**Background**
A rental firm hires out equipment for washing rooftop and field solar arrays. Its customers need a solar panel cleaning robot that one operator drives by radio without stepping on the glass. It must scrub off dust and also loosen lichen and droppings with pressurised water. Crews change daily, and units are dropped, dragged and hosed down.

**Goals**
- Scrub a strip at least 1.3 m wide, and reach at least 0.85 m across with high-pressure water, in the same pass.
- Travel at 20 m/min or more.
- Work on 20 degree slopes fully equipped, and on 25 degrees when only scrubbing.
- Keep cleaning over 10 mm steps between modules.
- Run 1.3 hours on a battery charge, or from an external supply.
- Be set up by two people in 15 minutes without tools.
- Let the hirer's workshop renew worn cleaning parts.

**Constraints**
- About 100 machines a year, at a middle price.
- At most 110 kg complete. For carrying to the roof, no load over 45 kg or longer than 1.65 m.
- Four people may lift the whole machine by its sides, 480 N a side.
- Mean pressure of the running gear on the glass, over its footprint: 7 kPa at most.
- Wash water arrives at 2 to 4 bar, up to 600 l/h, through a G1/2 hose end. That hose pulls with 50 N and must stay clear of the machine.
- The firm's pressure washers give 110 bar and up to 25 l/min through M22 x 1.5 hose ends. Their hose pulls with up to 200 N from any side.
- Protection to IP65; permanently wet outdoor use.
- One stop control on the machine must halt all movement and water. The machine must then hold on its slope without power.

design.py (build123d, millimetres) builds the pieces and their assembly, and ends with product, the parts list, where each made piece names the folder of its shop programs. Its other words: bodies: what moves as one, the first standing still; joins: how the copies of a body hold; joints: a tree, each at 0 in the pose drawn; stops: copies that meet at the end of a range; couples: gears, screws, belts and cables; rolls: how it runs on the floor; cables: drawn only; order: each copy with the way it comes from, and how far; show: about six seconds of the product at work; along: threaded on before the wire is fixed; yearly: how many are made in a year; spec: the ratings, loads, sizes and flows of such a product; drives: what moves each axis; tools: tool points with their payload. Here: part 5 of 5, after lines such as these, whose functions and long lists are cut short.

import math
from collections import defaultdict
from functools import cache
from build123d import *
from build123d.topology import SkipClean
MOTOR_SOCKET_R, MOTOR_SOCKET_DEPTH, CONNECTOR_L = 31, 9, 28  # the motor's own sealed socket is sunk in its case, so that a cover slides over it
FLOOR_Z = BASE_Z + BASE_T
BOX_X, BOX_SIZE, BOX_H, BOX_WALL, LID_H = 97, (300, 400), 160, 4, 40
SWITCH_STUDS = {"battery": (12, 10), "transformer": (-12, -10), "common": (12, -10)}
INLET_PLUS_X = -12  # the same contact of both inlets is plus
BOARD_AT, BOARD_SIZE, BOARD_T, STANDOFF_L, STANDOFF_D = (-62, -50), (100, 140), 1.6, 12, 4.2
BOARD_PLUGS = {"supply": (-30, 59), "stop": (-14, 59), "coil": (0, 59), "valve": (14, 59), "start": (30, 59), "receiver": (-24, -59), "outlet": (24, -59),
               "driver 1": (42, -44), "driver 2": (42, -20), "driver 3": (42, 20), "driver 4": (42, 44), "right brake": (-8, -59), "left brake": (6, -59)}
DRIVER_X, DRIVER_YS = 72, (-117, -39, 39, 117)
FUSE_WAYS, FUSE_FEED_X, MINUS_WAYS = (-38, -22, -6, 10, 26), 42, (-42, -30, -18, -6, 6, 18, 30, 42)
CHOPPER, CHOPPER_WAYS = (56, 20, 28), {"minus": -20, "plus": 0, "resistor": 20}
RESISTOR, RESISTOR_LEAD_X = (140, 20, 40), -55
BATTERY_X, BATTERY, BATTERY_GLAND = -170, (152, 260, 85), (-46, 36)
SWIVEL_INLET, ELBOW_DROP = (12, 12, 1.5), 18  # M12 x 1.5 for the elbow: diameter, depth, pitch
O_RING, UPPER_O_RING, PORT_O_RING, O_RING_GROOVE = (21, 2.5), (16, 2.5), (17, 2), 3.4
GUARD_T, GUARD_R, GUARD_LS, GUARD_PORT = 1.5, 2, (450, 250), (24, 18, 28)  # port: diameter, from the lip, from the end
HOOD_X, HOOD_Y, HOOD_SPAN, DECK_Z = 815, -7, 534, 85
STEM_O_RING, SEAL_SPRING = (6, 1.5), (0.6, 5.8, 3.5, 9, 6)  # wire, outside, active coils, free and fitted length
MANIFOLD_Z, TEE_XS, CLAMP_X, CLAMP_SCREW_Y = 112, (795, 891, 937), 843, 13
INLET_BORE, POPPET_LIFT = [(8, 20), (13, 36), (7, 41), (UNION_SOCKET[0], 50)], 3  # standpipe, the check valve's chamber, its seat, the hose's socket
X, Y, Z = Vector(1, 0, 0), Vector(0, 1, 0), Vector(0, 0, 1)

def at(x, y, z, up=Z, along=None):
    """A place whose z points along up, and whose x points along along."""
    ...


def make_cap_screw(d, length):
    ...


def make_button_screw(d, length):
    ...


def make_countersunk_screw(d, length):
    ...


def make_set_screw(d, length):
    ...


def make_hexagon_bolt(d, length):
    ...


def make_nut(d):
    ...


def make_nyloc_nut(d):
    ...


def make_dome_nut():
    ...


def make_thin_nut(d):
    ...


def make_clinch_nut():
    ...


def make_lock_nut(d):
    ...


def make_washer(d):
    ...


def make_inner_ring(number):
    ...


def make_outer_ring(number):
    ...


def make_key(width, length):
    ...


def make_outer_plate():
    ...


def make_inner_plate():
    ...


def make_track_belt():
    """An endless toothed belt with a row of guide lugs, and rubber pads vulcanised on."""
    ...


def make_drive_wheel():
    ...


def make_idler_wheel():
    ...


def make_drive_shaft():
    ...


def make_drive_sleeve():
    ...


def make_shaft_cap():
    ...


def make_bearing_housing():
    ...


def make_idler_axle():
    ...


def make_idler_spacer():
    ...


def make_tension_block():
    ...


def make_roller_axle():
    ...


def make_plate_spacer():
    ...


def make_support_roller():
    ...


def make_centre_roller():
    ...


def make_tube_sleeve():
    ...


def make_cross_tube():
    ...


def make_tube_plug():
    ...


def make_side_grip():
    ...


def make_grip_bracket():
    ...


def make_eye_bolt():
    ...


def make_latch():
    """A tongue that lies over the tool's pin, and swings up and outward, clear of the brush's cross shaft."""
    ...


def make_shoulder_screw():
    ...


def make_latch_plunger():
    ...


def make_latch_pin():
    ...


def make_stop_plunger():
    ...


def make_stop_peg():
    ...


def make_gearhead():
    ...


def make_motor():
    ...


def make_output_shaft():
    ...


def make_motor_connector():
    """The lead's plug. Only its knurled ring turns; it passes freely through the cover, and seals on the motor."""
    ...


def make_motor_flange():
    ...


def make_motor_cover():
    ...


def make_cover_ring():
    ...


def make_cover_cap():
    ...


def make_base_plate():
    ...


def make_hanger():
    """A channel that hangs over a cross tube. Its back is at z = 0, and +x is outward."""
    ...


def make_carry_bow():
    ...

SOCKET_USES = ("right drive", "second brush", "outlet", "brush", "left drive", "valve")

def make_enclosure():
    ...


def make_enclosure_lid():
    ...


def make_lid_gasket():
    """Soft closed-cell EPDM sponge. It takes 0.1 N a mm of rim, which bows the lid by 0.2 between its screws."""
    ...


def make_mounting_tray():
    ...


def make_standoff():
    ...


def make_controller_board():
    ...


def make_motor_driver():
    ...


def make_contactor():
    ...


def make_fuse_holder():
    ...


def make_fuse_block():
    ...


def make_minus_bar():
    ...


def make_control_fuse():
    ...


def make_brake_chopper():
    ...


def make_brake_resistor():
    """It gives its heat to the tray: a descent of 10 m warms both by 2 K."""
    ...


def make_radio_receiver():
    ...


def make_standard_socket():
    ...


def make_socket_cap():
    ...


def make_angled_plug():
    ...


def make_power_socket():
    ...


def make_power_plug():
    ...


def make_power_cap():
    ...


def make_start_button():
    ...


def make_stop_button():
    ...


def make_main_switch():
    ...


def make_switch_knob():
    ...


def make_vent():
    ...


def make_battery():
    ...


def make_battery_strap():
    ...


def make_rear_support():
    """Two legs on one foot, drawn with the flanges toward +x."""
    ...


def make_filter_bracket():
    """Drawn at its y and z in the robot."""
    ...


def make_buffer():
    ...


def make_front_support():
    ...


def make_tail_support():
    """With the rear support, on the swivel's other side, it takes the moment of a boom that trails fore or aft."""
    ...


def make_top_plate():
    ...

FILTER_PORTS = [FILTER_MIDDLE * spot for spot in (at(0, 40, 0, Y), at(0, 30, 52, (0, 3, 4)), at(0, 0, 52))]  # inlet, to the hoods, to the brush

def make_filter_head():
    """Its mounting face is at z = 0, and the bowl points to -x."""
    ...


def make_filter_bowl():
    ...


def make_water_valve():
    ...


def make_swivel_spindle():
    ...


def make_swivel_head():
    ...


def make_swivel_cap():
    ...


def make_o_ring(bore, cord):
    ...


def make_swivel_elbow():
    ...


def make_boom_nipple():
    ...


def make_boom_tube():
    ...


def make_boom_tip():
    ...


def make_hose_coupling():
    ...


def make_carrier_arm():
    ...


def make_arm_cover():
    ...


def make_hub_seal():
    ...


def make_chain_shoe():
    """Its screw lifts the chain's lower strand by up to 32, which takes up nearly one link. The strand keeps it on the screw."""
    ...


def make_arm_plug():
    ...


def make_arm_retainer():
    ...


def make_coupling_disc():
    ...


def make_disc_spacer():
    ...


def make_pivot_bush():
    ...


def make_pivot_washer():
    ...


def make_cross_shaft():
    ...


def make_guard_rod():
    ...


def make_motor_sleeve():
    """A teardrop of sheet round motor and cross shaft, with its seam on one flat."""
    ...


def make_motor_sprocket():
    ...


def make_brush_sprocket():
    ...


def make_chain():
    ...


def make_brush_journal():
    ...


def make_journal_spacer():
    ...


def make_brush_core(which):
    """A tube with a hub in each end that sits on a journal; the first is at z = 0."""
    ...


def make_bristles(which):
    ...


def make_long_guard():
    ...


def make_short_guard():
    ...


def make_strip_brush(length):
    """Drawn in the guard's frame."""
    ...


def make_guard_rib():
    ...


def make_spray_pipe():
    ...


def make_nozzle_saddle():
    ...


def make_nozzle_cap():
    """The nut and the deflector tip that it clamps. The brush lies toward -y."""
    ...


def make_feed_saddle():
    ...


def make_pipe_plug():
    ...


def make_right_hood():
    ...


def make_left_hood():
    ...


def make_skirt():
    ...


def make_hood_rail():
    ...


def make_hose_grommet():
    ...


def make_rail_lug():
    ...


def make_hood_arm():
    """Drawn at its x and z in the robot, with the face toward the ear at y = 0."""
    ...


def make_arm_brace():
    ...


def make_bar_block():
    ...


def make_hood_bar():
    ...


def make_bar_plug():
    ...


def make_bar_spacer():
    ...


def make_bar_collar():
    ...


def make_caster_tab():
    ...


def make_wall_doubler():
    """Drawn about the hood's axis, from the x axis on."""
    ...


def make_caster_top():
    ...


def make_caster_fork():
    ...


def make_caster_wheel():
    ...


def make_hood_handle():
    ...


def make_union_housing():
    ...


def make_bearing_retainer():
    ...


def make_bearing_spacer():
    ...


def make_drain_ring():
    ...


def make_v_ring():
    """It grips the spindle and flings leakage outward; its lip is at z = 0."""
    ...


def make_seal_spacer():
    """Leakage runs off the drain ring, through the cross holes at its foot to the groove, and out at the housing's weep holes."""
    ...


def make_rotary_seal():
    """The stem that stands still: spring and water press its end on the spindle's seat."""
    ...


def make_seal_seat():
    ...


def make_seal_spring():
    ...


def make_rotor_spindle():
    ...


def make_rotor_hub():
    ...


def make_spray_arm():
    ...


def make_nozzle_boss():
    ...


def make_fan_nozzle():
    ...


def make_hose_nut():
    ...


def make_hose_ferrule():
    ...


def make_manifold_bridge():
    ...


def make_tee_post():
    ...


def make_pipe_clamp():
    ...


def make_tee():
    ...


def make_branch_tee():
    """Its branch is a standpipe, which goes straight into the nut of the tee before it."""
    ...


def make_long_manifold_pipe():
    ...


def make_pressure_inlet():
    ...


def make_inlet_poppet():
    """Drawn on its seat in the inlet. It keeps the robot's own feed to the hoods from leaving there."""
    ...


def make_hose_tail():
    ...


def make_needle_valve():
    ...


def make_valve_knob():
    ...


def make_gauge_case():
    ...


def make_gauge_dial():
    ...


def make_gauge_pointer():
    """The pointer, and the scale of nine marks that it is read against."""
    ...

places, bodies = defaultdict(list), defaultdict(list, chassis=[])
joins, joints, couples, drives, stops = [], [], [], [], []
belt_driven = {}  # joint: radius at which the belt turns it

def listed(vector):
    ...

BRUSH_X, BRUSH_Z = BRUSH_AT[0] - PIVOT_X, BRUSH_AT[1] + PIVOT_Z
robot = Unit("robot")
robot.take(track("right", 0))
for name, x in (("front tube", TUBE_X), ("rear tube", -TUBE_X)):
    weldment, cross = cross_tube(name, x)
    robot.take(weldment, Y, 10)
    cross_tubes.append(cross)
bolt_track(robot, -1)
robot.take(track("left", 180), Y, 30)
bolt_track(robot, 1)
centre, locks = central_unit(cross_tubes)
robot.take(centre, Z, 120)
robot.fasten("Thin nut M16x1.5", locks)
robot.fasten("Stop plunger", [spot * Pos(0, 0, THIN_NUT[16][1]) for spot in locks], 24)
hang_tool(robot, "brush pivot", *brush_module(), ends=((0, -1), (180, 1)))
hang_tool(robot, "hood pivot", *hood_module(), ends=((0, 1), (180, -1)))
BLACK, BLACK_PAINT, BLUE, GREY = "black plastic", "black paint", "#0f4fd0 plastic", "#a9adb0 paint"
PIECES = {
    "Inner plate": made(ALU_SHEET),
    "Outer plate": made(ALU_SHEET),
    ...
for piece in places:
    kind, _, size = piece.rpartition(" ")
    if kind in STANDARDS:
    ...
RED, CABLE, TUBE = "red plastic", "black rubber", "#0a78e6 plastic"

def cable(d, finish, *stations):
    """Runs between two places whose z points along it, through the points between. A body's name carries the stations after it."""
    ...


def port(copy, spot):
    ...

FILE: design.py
def box_leads():
    """The wiring inside the enclosure, in its own frame."""
    def lead(d, finish, start, *stations):
        *between, end = stations
        return cable(d, finish, start, *[Vector(BOX_X, 0, FLOOR_Z) + p for p in between], end)

    def driver(k, x, y):
        return port(f"Motor driver-{k}", Pos(x, y, 40))

    def socket(use):
        return port(f"Standard socket-{SOCKET_USES.index(use) + 1}", at(0, 0, -12, -Z))

    plug = {use: port("Controller board-1", Pos(x, y, BOARD_T)) for use, (x, y) in BOARD_PLUGS.items()}
    plus, minus, signal = ({k: driver(k, -30, y) for k in (1, 2, 3, 4)} for y in (22, 8, -18))
    stud = {use: port("Main switch-1", at(x, y, -38, -Z)) for use, (x, y) in SWITCH_STUDS.items()}
    fuse_out, fuse_in = (port("Fuse holder-1", Pos(x, 0, 32)) for x in (-25, 25))
    control_out, control_in = (port("Control fuse-1", Pos(x, 0, 26)) for x in (-14, 14))
    live, switched = (port("Contactor-1", Pos(x, 0, 70)) for x in (-14, 14))
    way = [port("Fuse block-1", Pos(x, -7, 30)) for x in FUSE_WAYS]
    bar = [port("Minus bar-1", Pos(x, 0, 18)) for x in MINUS_WAYS]
    chopper = {use: port("Brake chopper-1", Pos(x, 0, CHOPPER[2] + 8)) for use, x in CHOPPER_WAYS.items()}
    battery, mains = ({pole: port(f"Power socket-{n}", at(s * INLET_PLUS_X, 0, -12, -Z)) for pole, s in (("+", 1), ("-", -1))} for n in (1, 2))
    return [
        lead(6, RED, battery["+"], (-106, -134, 116), (-86, 0, 128), (-80, 116, 122), stud["battery"]),
        lead(6, RED, mains["+"], (-54, 162, 84), (-84, 158, 100), stud["transformer"]),
        lead(6, RED, stud["common"], (-92, 136, 94), (-86, 130, 80), fuse_in),
        lead(6, RED, fuse_out, (-102, 80, 94), (-66, 86, 116), live),
        lead(6, RED, switched, (-24, 122, 124), (16, 136, 112), port("Fuse block-1", Pos(FUSE_FEED_X, 0, 30))),
        lead(6, CABLE, battery["-"], (-62, -170, 78), (-10, -144, 70), bar[0]),
        lead(6, CABLE, mains["-"], (-76, 126, 104), (-18, 60, 142), (2, -66, 96), bar[3]),
        lead(5, RED, way[1], (20, 40, 104), (36, -70, 104), plus[1]),
        lead(5, RED, way[0], (26, 10, 84), plus[2]),
        lead(5, RED, way[2], (4, 80, 98), (40, 72, 102), plus[3]),
        lead(5, RED, way[3], (24, 112, 86), plus[4]),
        lead(5, CABLE, bar[1], (2, -92, 80), (30, -102, 88), minus[1]),
        lead(5, CABLE, bar[6], (-6, -32, 96), (36, -38, 94), minus[2]),
        lead(5, CABLE, bar[5], (10, -24, 96), (36, 34, 94), minus[3]),
        lead(5, CABLE, bar[4], (12, -30, 116), (48, 100, 104), minus[4]),
        lead(5, RED, way[4], (-8, 100, 104), (-44, 103, 136), (-74, 104, 100), chopper["plus"]),
        lead(5, CABLE, bar[7], (-14, -6, 84), (-66, 62, 102), chopper["minus"]),
        lead(6, GREY, chopper["resistor"], (-70, 128, 84), (-44, 158, 92), port("Brake resistor-1", Pos(RESISTOR_LEAD_X, 0, RESISTOR[2] + 8))),
        lead(5, RED, fuse_out, (-74, 56, 80), control_in),
        lead(2.5, RED, control_out, (-82, 20, 58), plug["supply"]),
        lead(2.5, CABLE, bar[2], (-16, -82, 62), (-70, -10, 62), plug["supply"]),
        *[lead(4, GREY, plug[f"driver {k}"], (0, (BOARD_AT[1] + BOARD_PLUGS[f"driver {k}"][1] + DRIVER_YS[k - 1] - 18) / 2, 73), signal[k]) for k in (1, 2, 3, 4)],
        lead(3, GREY, plug["receiver"], (-84, -128, 60), port("Radio receiver-1", Pos(-20, 0, 20))),
        lead(4, GREY, plug["stop"], (-82, 20, 76), (-108, 80, 126), port("Stop button-1", at(0, 0, -40, -Z))),
        lead(4, GREY, plug["coil"], (-61, 30, 80), (-58, 84, 102), port("Contactor-1", Pos(0, 16, 58))),
        lead(4, GREY, plug["valve"], (-42, 24, 100), (-5, 100, 136), (26, 156, 110), socket("valve")),
        lead(4, GREY, plug["start"], (-22, 20, 100), (40, 90, 122), (86, 126, 100), port("Start button-1", at(0, 0, -30, -Z))),
        lead(4, GREY, plug["outlet"], (-34, -116, 70), (-28, -150, 96), socket("outlet")),
        lead(4, GREY, plug["right brake"], (-54, -116, 92), (20, -128, 122), (76, -152, 108), socket("right drive")),
        lead(4, GREY, plug["left brake"], (-48, -90, 100), (20, 20, 146), (74, 140, 120), socket("left drive")),
        lead(7, CABLE, driver(1, 30, 0), (90, -140, 92), socket("right drive")),
        lead(7, CABLE, driver(2, 30, 0), (76, -52, 104), (0, -92, 122), (-70, -132, 112), socket("brush")),
        lead(7, CABLE, driver(3, 30, 0), (90, 16, 112), (62, -70, 136), (34, -146, 110), socket("second brush")),
        lead(7, CABLE, driver(4, 30, 0), (88, 134, 94), socket("left drive"))]


def outside_leads():
    gland, connector = at(37.5, 0, 31, X), Pos(0, 0, CONNECTOR_L)
    return [
        cable(9, CABLE, port("Angled plug-1", gland), (190, -252, 88), (218, -212, 62), (236, -100, 62), (248, 10, 60), (294, 58, 58), (340, 36, 64), (362, -9, 74),
              port("Motor connector-1", connector)),
        cable(9, CABLE, port("Angled plug-3", gland), (150, 262, 98), (40, 280, 92), (-150, 268, 104), (-284, 216, 134), (-336, 140, 108), (-338, 68, 86), (-356, 29, 80),
              port("Motor connector-2", connector)),
        cable(9, CABLE, port("Angled plug-2", gland), (-18, -255, 99), (-90, -256, 96), (-170, -240, 124), (-226, -176, 168), (-262, -104, 194), (-270, -24, 194), (-292, 24, 180),
              "brush pivot", port("Motor connector-3", connector)),
        cable(6, CABLE, port("Angled plug-4", gland), (100, 252, 108), (0, 246, 100), (-130, 244, 116), (-166, 224, 125), port("Water valve-1", at(0, 18, 47, Y))),
        cable(13, CABLE, port("Power plug-1", at(52, 0, 20, X)), (-116, -177, 89), (-171, -238, 101), (-214, -221, 112),
              port("Battery-1", at(BATTERY_GLAND[0], -BATTERY[1] / 2 - 8, BATTERY_GLAND[1], -Y)))]


def hoses():
    inlet, to_hoods, to_brush = (port("Filter head-1", spot) for spot in FILTER_PORTS)
    return [
        cable(10, CABLE, port("Swivel elbow-1", at(28, 0, ELBOW_DROP, X)), (-186, 16, 260), (-238, 78, 230), (-264, 150, 180), (-256, 176, 122),
              port("Water valve-1", at(-42, 0, 15, -X))),
        cable(10, TUBE, port("Water valve-1", at(42, 0, 15, X)), (-78, 204, 110), (-71, 216, 159), (-91, 173, 212), inlet),
        cable(10, TUBE, to_brush, (-116, 253, 302), (-160, 240, 322), (-168, 140, 323), (-286, 57, 312), (-470, 40, 296), "brush pivot", (-556, 90, 274), (-592, 184, 262), (-657, 298, 262), (-722, 420, 270),
              (-750, 540, 282), (-757, 640, 274), port("Feed saddle-1", Pos(0, 0, 40))),
        cable(10, TUBE, to_hoods, (-70, 250, 246), (-24, 248, 268), (20, 210, 294), (104, 112, 311), (226, -6, 312), (330, -104, 306), (410, -170, 282), (486, -228, 244), (556, -256, 204),
              "hood pivot", (630, -256, 166), (706, -238, 132), (790, -194, 102), (852, -128, 102), (858, -58, 132), (846, 10, 160), (804, 96, 172), (722, 154, 178), (646, 156, 180),
              (592, 112, 178), (566, 62, 166), (566, 14, 136), (596, -6, 115), (640, HOOD_Y, MANIFOLD_Z), port("Needle valve-1", Pos(0, 0, 99))),
        cable(14, CABLE, "hood pivot", port("Hose ferrule-1", Pos(0, 0, 42)), (834, -243, 219), (878, -181, 189), (914, -141, 127), port("Hose tail-1", Pos(0, 0, 62))),
        cable(14, CABLE, "hood pivot", port("Hose ferrule-2", Pos(0, 0, 42)), (846, 245, 219), (902, 192, 200), (924, 132, 140), port("Hose tail-2", Pos(0, 0, 62)))]


# ---------------------------------------------------------------- the robot at work
def at_work(distance, seconds, **more):
    wheels = {joint: round(math.degrees(distance / r), 1) for joint, r in belt_driven.items()}
    return {"roll": distance, **wheels, "brush motor": -600 * seconds, "right rotor": 900 * seconds, "left rotor": 900 * seconds, **more}


if __name__ == "__main__":
    assembly = Compound(children=[
        *[place * make_inner_plate() for place in places["Inner plate"]],  # Inner plate
        *[place * make_outer_plate() for place in places["Outer plate"]],  # Outer plate
        *[place * make_drive_wheel() for place in places["Drive wheel"]],  # Drive wheel
        *[place * make_idler_wheel() for place in places["Idler wheel"]],  # Idler wheel
        *[place * make_drive_shaft() for place in places["Drive shaft"]],  # Drive shaft
        *[place * make_drive_sleeve() for place in places["Drive sleeve"]],  # Drive sleeve
        *[place * make_shaft_cap() for place in places["Shaft cap"]],  # Shaft cap
        *[place * make_bearing_housing() for place in places["Bearing housing"]],  # Bearing housing
        *[place * make_idler_axle() for place in places["Idler axle"]],  # Idler axle
        *[place * make_idler_spacer() for place in places["Idler spacer"]],  # Idler spacer
        *[place * make_tension_block() for place in places["Tension block"]],  # Tension block
        *[place * make_roller_axle() for place in places["Roller axle"]],  # Roller axle
        *[place * make_support_roller() for place in places["Support roller"]],  # Support roller
        *[place * make_centre_roller() for place in places["Centre roller"]],  # Centre roller
        *[place * make_plate_spacer() for place in places["Plate spacer"]],  # Plate spacer

        *[place * make_tube_sleeve() for place in places["Tube sleeve"]],  # Tube sleeve
        *[place * make_cross_tube() for place in places["Cross tube"]],  # Cross tube
        *[place * make_tube_plug() for place in places["Tube plug"]],  # Tube plug
        *[place * make_side_grip() for place in places["Side grip"]],  # Side grip
        *[place * make_grip_bracket() for place in places["Grip bracket"]],  # Grip bracket
        *[place * make_latch() for place in places["Latch"]],  # Latch
        *[place * make_stop_peg() for place in places["Stop peg"]],  # Stop peg
        *[place * make_motor_flange() for place in places["Motor flange"]],  # Motor flange
        *[place * make_motor_cover() for place in places["Motor cover"]],  # Motor cover
        *[place * make_cover_cap() for place in places["Cover cap"]],  # Cover cap
        *[place * make_cover_ring() for place in places["Cover ring"]],  # Cover ring
        *[place * make_track_belt() for place in places["Track belt"]],  # Track belt
        *[place * make_gearhead() for place in places["Track gearhead"]],  # Track gearhead
        *[place * make_motor() for place in places["Track motor"]],  # Track motor
        *[place * make_output_shaft() for place in places["Track output shaft"]],  # Track output shaft
        *[place * make_motor_connector() for place in places["Motor connector"]],  # Motor connector
        *[place * make_eye_bolt() for place in places["Eye bolt"]],  # Eye bolt
        *[place * make_shoulder_screw() for place in places["Shoulder screw"]],  # Shoulder screw
        *[place * make_latch_plunger() for place in places["Latch plunger"]],  # Latch plunger
        *[place * make_latch_pin() for place in places["Latch pin"]],  # Latch pin
        *[place * make_stop_plunger() for place in places["Stop plunger"]],  # Stop plunger
        *[place * make_clinch_nut() for place in places["Clinch nut"]],  # Clinch nut
        *[place * make_washer(10) for place in places["Washer M10"]],  # Washer M10
        *[place * make_washer(8) for place in places["Washer M8"]],  # Washer M8
        *[place * make_key(6, 28) for place in places["Key 6x28"]],  # Key 6x28
        *[place * make_base_plate() for place in places["Base plate"]],  # Base plate
        *[place * make_hanger() for place in places["Hanger"]],  # Hanger
        *[place * make_carry_bow() for place in places["Carry bow"]],  # Carry bow
        *[place * make_rear_support() for place in places["Rear support"]],  # Rear support
        *[place * make_filter_bracket() for place in places["Filter bracket"]],  # Filter bracket
        *[place * make_front_support() for place in places["Front support"]],  # Front support
        *[place * make_tail_support() for place in places["Tail support"]],  # Tail support
        *[place * make_top_plate() for place in places["Top plate"]],  # Top plate
        *[place * make_mounting_tray() for place in places["Mounting tray"]],  # Mounting tray
        *[place * make_lid_gasket() for place in places["Lid gasket"]],  # Lid gasket
        *[place * make_controller_board() for place in places["Controller board"]],  # Controller board
        *[place * make_swivel_spindle() for place in places["Swivel spindle"]],  # Swivel spindle
        *[place * make_swivel_head() for place in places["Swivel head"]],  # Swivel head
        *[place * make_swivel_cap() for place in places["Swivel cap"]],  # Swivel cap
        *[place * make_boom_nipple() for place in places["Boom nipple"]],  # Boom nipple
        *[place * make_boom_tube() for place in places["Boom tube"]],  # Boom tube
        *[place * make_boom_tip() for place in places["Boom tip"]],  # Boom tip
        *[place * make_enclosure() for place in places["Enclosure"]],  # Enclosure
        *[place * make_enclosure_lid() for place in places["Enclosure lid"]],  # Enclosure lid
        *[place * make_buffer() for place in places["Lid buffer"]],  # Lid buffer
        *[place * make_buffer() for place in places["Battery buffer"]],  # Battery buffer
        *[place * make_standoff() for place in places["Standoff"]],  # Standoff
        *[place * make_motor_driver() for place in places["Motor driver"]],  # Motor driver
        *[place * make_contactor() for place in places["Contactor"]],  # Contactor
        *[place * make_fuse_holder() for place in places["Fuse holder"]],  # Fuse holder
        *[place * make_fuse_block() for place in places["Fuse block"]],  # Fuse block
        *[place * make_minus_bar() for place in places["Minus bar"]],  # Minus bar
        *[place * make_brake_chopper() for place in places["Brake chopper"]],  # Brake chopper
        *[place * make_brake_resistor() for place in places["Brake resistor"]],  # Brake resistor
        *[place * make_control_fuse() for place in places["Control fuse"]],  # Control fuse
        *[place * make_main_switch() for place in places["Main switch"]],  # Main switch
        *[place * make_switch_knob() for place in places["Switch knob"]],  # Switch knob
        *[place * make_radio_receiver() for place in places["Radio receiver"]],  # Radio receiver
        *[place * make_standard_socket() for place in places["Standard socket"]],  # Standard socket
        *[place * make_angled_plug() for place in places["Angled plug"]],  # Angled plug
        *[place * make_socket_cap() for place in places["Socket cap"]],  # Socket cap
        *[place * make_power_socket() for place in places["Power socket"]],  # Power socket
        *[place * make_washer(5) for place in places["Washer M5"]],  # Washer M5
        *[place * make_power_plug() for place in places["Power plug"]],  # Power plug
        *[place * make_power_cap() for place in places["Power cap"]],  # Power cap
        *[place * make_start_button() for place in places["Start button"]],  # Start button
        *[place * make_stop_button() for place in places["Stop button"]],  # Stop button
        *[place * make_vent() for place in places["Vent"]],  # Vent
        *[place * make_lock_nut(20) for place in places["Lock nut M20"]],  # Lock nut M20
        *[place * make_lock_nut(22) for place in places["Lock nut M22"]],  # Lock nut M22
        *[place * make_battery() for place in places["Battery"]],  # Battery
        *[place * make_battery_strap() for place in places["Battery strap"]],  # Battery strap
        *[place * make_filter_head() for place in places["Filter head"]],  # Filter head
        *[place * make_filter_bowl() for place in places["Filter bowl"]],  # Filter bowl
        *[place * make_water_valve() for place in places["Water valve"]],  # Water valve
        *[place * make_swivel_elbow() for place in places["Swivel elbow"]],  # Swivel elbow
        *[place * make_o_ring(*O_RING) for place in places["O-ring"]],  # O-ring
        *[place * make_o_ring(*UPPER_O_RING) for place in places["Upper O-ring"]],  # Upper O-ring
        *[place * make_o_ring(*PORT_O_RING) for place in places["Port O-ring"]],  # Port O-ring
        *[place * make_o_ring(*STEM_O_RING) for place in places["Stem O-ring"]],  # Stem O-ring
        *[place * make_hose_coupling() for place in places["Hose coupling"]],  # Hose coupling
        *[place * make_carrier_arm() for place in places["Carrier arm"]],  # Carrier arm
        *[place * make_arm_cover() for place in places["Arm cover"]],  # Arm cover
        *[place * make_arm_retainer() for place in places["Arm retainer"]],  # Arm retainer
        *[place * make_coupling_disc() for place in places["Coupling disc"]],  # Coupling disc
        *[place * make_disc_spacer() for place in places["Disc spacer"]],  # Disc spacer
        *[place * make_pivot_bush() for place in places["Pivot bush"]],  # Pivot bush
        *[place * make_pivot_washer() for place in places["Pivot washer"]],  # Pivot washer
        *[place * make_chain_shoe() for place in places["Chain shoe"]],  # Chain shoe
        *[place * make_hub_seal() for place in places["Hub seal"]],  # Hub seal
        *[place * make_cross_shaft() for place in places["Cross shaft"]],  # Cross shaft
        *[place * make_motor_sleeve() for place in places["Motor sleeve"]],  # Motor sleeve
        *[place * make_brush_journal() for place in places["Brush journal"]],  # Brush journal
        *[place * make_journal_spacer() for place in places["Journal spacer"]],  # Journal spacer
        *[place * make_long_guard() for place in places["Long guard"]],  # Long guard
        *[place * make_short_guard() for place in places["Short guard"]],  # Short guard
        *[place * make_guard_rib() for place in places["Guard rib"]],  # Guard rib
        *[place * make_guard_rod() for place in places["Guard rod"]],  # Guard rod
        *[place * make_spray_pipe() for place in places["Spray pipe"]],  # Spray pipe
        *[place * make_gearhead() for place in places["Brush gearhead"]],  # Brush gearhead
        *[place * make_motor() for place in places["Brush motor"]],  # Brush motor
        *[place * make_output_shaft() for place in places["Brush output shaft"]],  # Brush output shaft
        *[place * make_motor_sprocket() for place in places["Motor sprocket"]],  # Motor sprocket
        *[place * make_brush_sprocket() for place in places["Brush sprocket"]],  # Brush sprocket
        *[place * make_chain() for place in places["Chain"]],  # Chain
        *[place * make_arm_plug() for place in places["Arm plug"]],  # Arm plug
        *[place * make_key(5, 10) for place in places["Key 5x10"]],  # Key 5x10
        *[place * make_brush_core("Right") for place in places["Right brush core"]],  # Right brush core
        *[place * make_bristles("Right") for place in places["Right bristles"]],  # Right bristles
        *[place * make_brush_core("Middle") for place in places["Middle brush core"]],  # Middle brush core
        *[place * make_bristles("Middle") for place in places["Middle bristles"]],  # Middle bristles
        *[place * make_brush_core("Left") for place in places["Left brush core"]],  # Left brush core
        *[place * make_bristles("Left") for place in places["Left bristles"]],  # Left bristles
        *[place * make_strip_brush(GUARD_LS[0]) for place in places["Long strip brush"]],  # Long strip brush
        *[place * make_strip_brush(GUARD_LS[1]) for place in places["Short strip brush"]],  # Short strip brush
        *[place * make_nozzle_saddle() for place in places["Nozzle saddle"]],  # Nozzle saddle
        *[place * make_nozzle_cap() for place in places["Nozzle cap"]],  # Nozzle cap
        *[place * make_feed_saddle() for place in places["Feed saddle"]],  # Feed saddle
        *[place * make_pipe_plug() for place in places["Pipe plug"]],  # Pipe plug
        *[place * make_washer(6) for place in places["Washer M6"]],  # Washer M6
        *[place * make_right_hood() for place in places["Right hood"]],  # Right hood
        *[place * make_left_hood() for place in places["Left hood"]],  # Left hood
        *[place * make_hood_rail() for place in places["Hood rail"]],  # Hood rail
        *[place * make_rail_lug() for place in places["Rail lug"]],  # Rail lug
        *[place * make_hood_arm() for place in places["Hood arm"]],  # Hood arm
        *[place * make_arm_brace() for place in places["Arm brace"]],  # Arm brace
        *[place * make_bar_block() for place in places["Bar block"]],  # Bar block
        *[place * make_hood_bar() for place in places["Hood bar"]],  # Hood bar
        *[place * make_bar_spacer() for place in places["Bar spacer"]],  # Bar spacer
        *[place * make_bar_collar() for place in places["Bar collar"]],  # Bar collar
        *[place * make_caster_tab() for place in places["Caster tab"]],  # Caster tab
        *[place * make_wall_doubler() for place in places["Wall doubler"]],  # Wall doubler
        *[place * make_union_housing() for place in places["Union housing"]],  # Union housing
        *[place * make_bearing_retainer() for place in places["Bearing retainer"]],  # Bearing retainer
        *[place * make_bearing_spacer() for place in places["Bearing spacer"]],  # Bearing spacer
        *[place * make_seal_spacer() for place in places["Seal spacer"]],  # Seal spacer
        *[place * make_drain_ring() for place in places["Drain ring"]],  # Drain ring
        *[place * make_seal_spring() for place in places["Seal spring"]],  # Seal spring
        *[place * make_rotor_spindle() for place in places["Rotor spindle"]],  # Rotor spindle
        *[place * make_rotor_hub() for place in places["Rotor hub"]],  # Rotor hub
        *[place * make_spray_arm() for place in places["Spray arm"]],  # Spray arm
        *[place * make_nozzle_boss() for place in places["Nozzle boss"]],  # Nozzle boss
        *[place * make_manifold_bridge() for place in places["Manifold bridge"]],  # Manifold bridge
        *[place * make_tee_post() for place in places["Tee post"]],  # Tee post
        *[place * make_long_manifold_pipe() for place in places["Long manifold pipe"]],  # Long manifold pipe
        *[place * make_bar_plug() for place in places["Bar plug"]],  # Bar plug
        *[place * make_hose_grommet() for place in places["Hose grommet"]],  # Hose grommet
        *[place * make_skirt() for place in places["Skirt"]],  # Skirt
        *[place * make_caster_top() for place in places["Caster top"]],  # Caster top
        *[place * make_caster_fork() for place in places["Caster fork"]],  # Caster fork
        *[place * make_caster_wheel() for place in places["Caster wheel"]],  # Caster wheel
        *[place * make_hood_handle() for place in places["Hood handle"]],  # Hood handle
        *[place * make_rotary_seal() for place in places["Rotary seal"]],  # Rotary seal
        *[place * make_seal_seat() for place in places["Seal seat"]],  # Seal seat
        *[place * make_v_ring() for place in places["V-ring"]],  # V-ring
        *[place * make_fan_nozzle() for place in places["Fan nozzle"]],  # Fan nozzle
        *[place * make_hose_nut() for place in places["Hose nut"]],  # Hose nut
        *[place * make_hose_ferrule() for place in places["Hose ferrule"]],  # Hose ferrule
        *[place * make_hose_tail() for place in places["Hose tail"]],  # Hose tail
        *[place * make_tee() for place in places["Tee"]],  # Tee
        *[place * make_branch_tee() for place in places["Branch tee"]],  # Branch tee
        *[place * make_pipe_clamp() for place in places["Pipe clamp"]],  # Pipe clamp
        *[place * make_pressure_inlet() for place in places["Pressure inlet"]],  # Pressure inlet
        *[place * make_inlet_poppet() for place in places["Inlet poppet"]],  # Inlet poppet
        *[place * make_needle_valve() for place in places["Needle valve"]],  # Needle valve
        *[place * make_valve_knob() for place in places["Valve knob"]],  # Valve knob
        *[place * make_gauge_case() for place in places["Gauge case"]],  # Gauge case
        *[place * make_gauge_dial() for place in places["Gauge dial"]],  # Gauge dial
        *[place * make_gauge_pointer() for place in places["Gauge pointer"]],  # Gauge pointer
        *[place * make_countersunk_screw(5, 20) for place in places["Countersunk screw M5x20"]],  # Countersunk screw M5x20
        *[place * make_cap_screw(8, 25) for place in places["Cap screw M8x25"]],  # Cap screw M8x25
        *[place * make_nyloc_nut(8) for place in places["Nyloc nut M8"]],  # Nyloc nut M8
        *[place * make_hexagon_bolt(6, 16) for place in places["Hexagon bolt M6x16"]],  # Hexagon bolt M6x16
        *[place * make_cap_screw(8, 20) for place in places["Cap screw M8x20"]],  # Cap screw M8x20
        *[place * make_inner_ring(6004) for place in places["Inner ring 6004"]],  # Inner ring 6004
        *[place * make_outer_ring(6004) for place in places["Outer ring 6004"]],  # Outer ring 6004
        *[place * make_countersunk_screw(6, 12) for place in places["Countersunk screw M6x12"]],  # Countersunk screw M6x12
        *[place * make_countersunk_screw(6, 16) for place in places["Countersunk screw M6x16"]],  # Countersunk screw M6x16
        *[place * make_countersunk_screw(6, 20) for place in places["Countersunk screw M6x20"]],  # Countersunk screw M6x20
        *[place * make_nut(6) for place in places["Nut M6"]],  # Nut M6
        *[place * make_hexagon_bolt(6, 60) for place in places["Hexagon bolt M6x60"]],  # Hexagon bolt M6x60
        *[place * make_hexagon_bolt(6, 65) for place in places["Hexagon bolt M6x65"]],  # Hexagon bolt M6x65
        *[place * make_hexagon_bolt(10, 140) for place in places["Hexagon bolt M10x140"]],  # Hexagon bolt M10x140
        *[place * make_countersunk_screw(4, 12) for place in places["Countersunk screw M4x12"]],  # Countersunk screw M4x12
        *[place * make_button_screw(5, 8) for place in places["Button screw M5x8"]],  # Button screw M5x8
        *[place * make_button_screw(5, 16) for place in places["Button screw M5x16"]],  # Button screw M5x16
        *[place * make_nyloc_nut(5) for place in places["Nyloc nut M5"]],  # Nyloc nut M5
        *[place * make_cap_screw(3, 8) for place in places["Cap screw M3x8"]],  # Cap screw M3x8
        *[place * make_cap_screw(4, 8) for place in places["Cap screw M4x8"]],  # Cap screw M4x8
        *[place * make_cap_screw(5, 10) for place in places["Cap screw M5x10"]],  # Cap screw M5x10
        *[place * make_button_screw(5, 20) for place in places["Button screw M5x20"]],  # Button screw M5x20
        *[place * make_cap_screw(6, 30) for place in places["Cap screw M6x30"]],  # Cap screw M6x30
        *[place * make_button_screw(4, 10) for place in places["Button screw M4x10"]],  # Button screw M4x10
        *[place * make_button_screw(5, 12) for place in places["Button screw M5x12"]],  # Button screw M5x12
        *[place * make_thin_nut(20) for place in places["Thin nut M20x1.5"]],  # Thin nut M20x1.5
        *[place * make_inner_ring(6805) for place in places["Inner ring 6805"]],  # Inner ring 6805
        *[place * make_outer_ring(6805) for place in places["Outer ring 6805"]],  # Outer ring 6805
        *[place * make_countersunk_screw(3, 8) for place in places["Countersunk screw M3x8"]],  # Countersunk screw M3x8
        *[place * make_button_screw(4, 8) for place in places["Button screw M4x8"]],  # Button screw M4x8
        *[place * make_cap_screw(6, 45) for place in places["Cap screw M6x45"]],  # Cap screw M6x45
        *[place * make_nyloc_nut(6) for place in places["Nyloc nut M6"]],  # Nyloc nut M6
        *[place * make_set_screw(5, 8) for place in places["Set screw M5x8"]],  # Set screw M5x8
        *[place * make_cap_screw(10, 40) for place in places["Cap screw M10x40"]],  # Cap screw M10x40
        *[place * make_cap_screw(8, 65) for place in places["Cap screw M8x65"]],  # Cap screw M8x65
        *[place * make_cap_screw(8, 50) for place in places["Cap screw M8x50"]],  # Cap screw M8x50
        *[place * make_nut(8) for place in places["Nut M8"]],  # Nut M8
        *[place * make_thin_nut(16) for place in places["Thin nut M16x1.5"]],  # Thin nut M16x1.5
        *[place * make_inner_ring(6901) for place in places["Inner ring 6901"]],  # Inner ring 6901
        *[place * make_outer_ring(6901) for place in places["Outer ring 6901"]],  # Outer ring 6901
        *[place * make_button_screw(6, 10) for place in places["Button screw M6x10"]],  # Button screw M6x10
        *[place * make_cap_screw(10, 16) for place in places["Cap screw M10x16"]],  # Cap screw M10x16
        *[place * make_cap_screw(10, 25) for place in places["Cap screw M10x25"]],  # Cap screw M10x25
        *[place * make_button_screw(6, 12) for place in places["Button screw M6x12"]],  # Button screw M6x12
        *[place * make_cap_screw(6, 35) for place in places["Cap screw M6x35"]],  # Cap screw M6x35
        *[place * make_hexagon_bolt(5, 12) for place in places["Hexagon bolt M5x12"]],  # Hexagon bolt M5x12
        *[place * make_hexagon_bolt(5, 8) for place in places["Hexagon bolt M5x8"]],  # Hexagon bolt M5x8
        *[place * make_hexagon_bolt(8, 12) for place in places["Hexagon bolt M8x12"]],  # Hexagon bolt M8x12
        *[place * make_button_screw(6, 16) for place in places["Button screw M6x16"]],  # Button screw M6x16
        *[place * make_set_screw(6, 12) for place in places["Set screw M6x12"]],  # Set screw M6x12
        *[place * make_button_screw(4, 5) for place in places["Button screw M4x5"]],  # Button screw M4x5
        *[place * make_button_screw(5, 10) for place in places["Button screw M5x10"]],  # Button screw M5x10
        *[place * make_countersunk_screw(3, 10) for place in places["Countersunk screw M3x10"]],  # Countersunk screw M3x10
        *[place * make_nut(4) for place in places["Nut M4"]],  # Nut M4
        *[place * make_dome_nut() for place in places["Dome nut M8"]],  # Dome nut M8
        *[place * make_inner_ring(6804) for place in places["Inner ring 6804"]],  # Inner ring 6804
        *[place * make_outer_ring(6804) for place in places["Outer ring 6804"]],  # Outer ring 6804
    ])

product = {
    "name": "Solar panel cleaning robot",
    "yearly": 100,
    "pieces": PIECES,
    "bodies": bodies,
    "joins": joins,
    "joints": joints,
    "stops": stops,
    "couples": couples,
    "drives": drives,
    # The robot has no rated payload: it carries its tools, up a slope of 20 degrees with the hoods and 25 with brushes alone.
    "tools": [{"on": "Middle bristles-1", "at": [round(BRUSH_X), 0, 0], "payload_kg": 0}, {"on": "Manifold bridge-1", "at": [HOOD_X, HOOD_Y, 0], "payload_kg": 0}],
    "rolls": {"along": [1, 0, 0], "wheels": [[f"caster {n} wheel", f"Caster wheel-{n}"] for n in (1, 2)]},
    # Supply rails
    #   25.6 V, 60 A: the main switch takes the LiFePO4 battery's inlet, the transformer's, or neither; then the 60 A fuse, on 10 mm2.
    #     The inlet that is not chosen is dead. Battery and fuse bear all drives at their peak, 84 A with a second brush, for 10 s.
    #   25.6 V switched: from the contactor to the fuse block, and through a 20 A fuse each to the four motor drivers and the brake chopper, on 6 mm2.
    #     Downhill the tracks feed back about 75 W, and 175 W at the very most. What no battery takes, the chopper puts into its resistor from 30 V on,
    #     up to 270 W. It lies on the drivers' side of the contactor, so it works on either inlet and after a stop.
    #   Minus: both inlets, each driver, the chopper and the board have their own lead to the minus bar.
    #   25.6 V control, 3.6 A: from behind the main fuse through the 7.5 A control fuse to the controller board, on 1 mm2.
    #   5 V, 0.5 A: the board's step-down converter, good for 72 V, for the processor and the radio receiver.
    # Loads and inputs
    #   Stop button, on 4 cores: its first contact feeds the contactor's coil, the drivers' enable inputs, the water valve and the outlet; its second, both brakes.
    #   Track motors, 10 A and 20 A peak: drivers 1 and 4, each by a 9 mm lead of 3 x 1.5 mm2, 5 Hall cores and 2 brake cores.
    #   Spring brakes, 0.4 A each: a 2-core lead from the board to each drive's socket. The stop contact and a transistor lie in series with the coils,
    #     and no driver feeds them, so they close on a stop, on radio loss and without supply, whatever the motors feed back.
    #   Brush motor, 10 A and 20 A peak: driver 2, by the same kind of lead. Driver 3 serves the capped socket of a second brush.
    #   Hall sensors: read by the drivers, which pass a speed pulse to the board and take speed, direction and enable from it on 5 cores.
    #   Contactor coil, 0.17 A, water valve, 0.33 A, and the capped 24 V outlet, 2 A: a transistor each, by a 2-core lead.
    #     The outlet has a fast 2.5 A fuse of its own, which opens before the board's slow 5 A one: a fault outside leaves the robot able to drive.
    #     The 110 bar are shut off at the pressure washer; a remote-start relay there can be fed from the outlet, and then drops with the drives.
    #   Start button and its lamp, and the receiver's serial line: inputs of the processor, which turns all four transistors off on radio loss.
    "cables": [*box_leads(), *outside_leads(), *hoses()],
    "order": robot.steps,
    "show": [
        {"move": at_work(0, 0.6), "seconds": 0.6},
        {"move": at_work(800, 2.6, boom=-65), "seconds": 2, "steady": True},
        {"move": {"brush pivot": 18, "hood pivot": 18, "boom": -20}, "seconds": 0.8},
        {"move": {"brush pivot": 0, "hood pivot": 0, "boom": 20}, "seconds": 0.8},
        {"move": at_work(100, 4.4, boom=85), "seconds": 1.8, "steady": True}],
    "spec": {
        "grams": 92000, "size": [None, None, 380], "volts": 25.6, "watts": 360, "ip": 65, "run_hours": 1.3,
        "mates": [["Boom tip-1", "G1/2"], ["Union housing-1", "M22x1.5"]],
        "loads": [{"in": "Union housing-1", "bar": 110}, {"in": "Spray arm-1", "bar": 110}, {"in": "Boom tube-1", "bar": 4}, {"in": "Spray pipe-1", "bar": 4},
                  {"on": "Boom tip-1", "newtons": 50, "way": [0, 0, -1]}, {"on": "Side grip-1", "newtons": 480, "way": [0, 0, 1]},
                  {"on": "Pressure inlet-1", "newtons": 200, "way": [0, 1, 0]},
                  *[{"joint": drive["joint"], "newton_metres": drive["peak"]} for drive in drives]],
        # Behind the swivel the wash water runs in tubes to valve, filter and spray pipe; the hoods have a supply of their own, at the manifold.
        "flows": [
            {"of": "water", "bar": 4, "bore": 8, "in": listed(port("Boom tip-1", Pos(0, 0, 2)).position), "out": listed(port("Swivel spindle-1", Pos(0, 0, 14)).position)},
            {"of": "water", "bar": 110, "in": listed(port("Pressure inlet-1", Pos(0, 0, 48)).position), "out": listed(port("Hose tail-1", Pos(0, 0, 60)).position),
             "open": {"inlet valve": POPPET_LIFT}, "shut": {"inlet valve": 0}},
            {"of": "water", "bar": 110, "bore": 4, "in": listed(port("Union housing-1", Pos(0, 0, 52)).position), "out": listed(port("Fan nozzle-1", Pos(0, 0, 2)).position)}]},
}
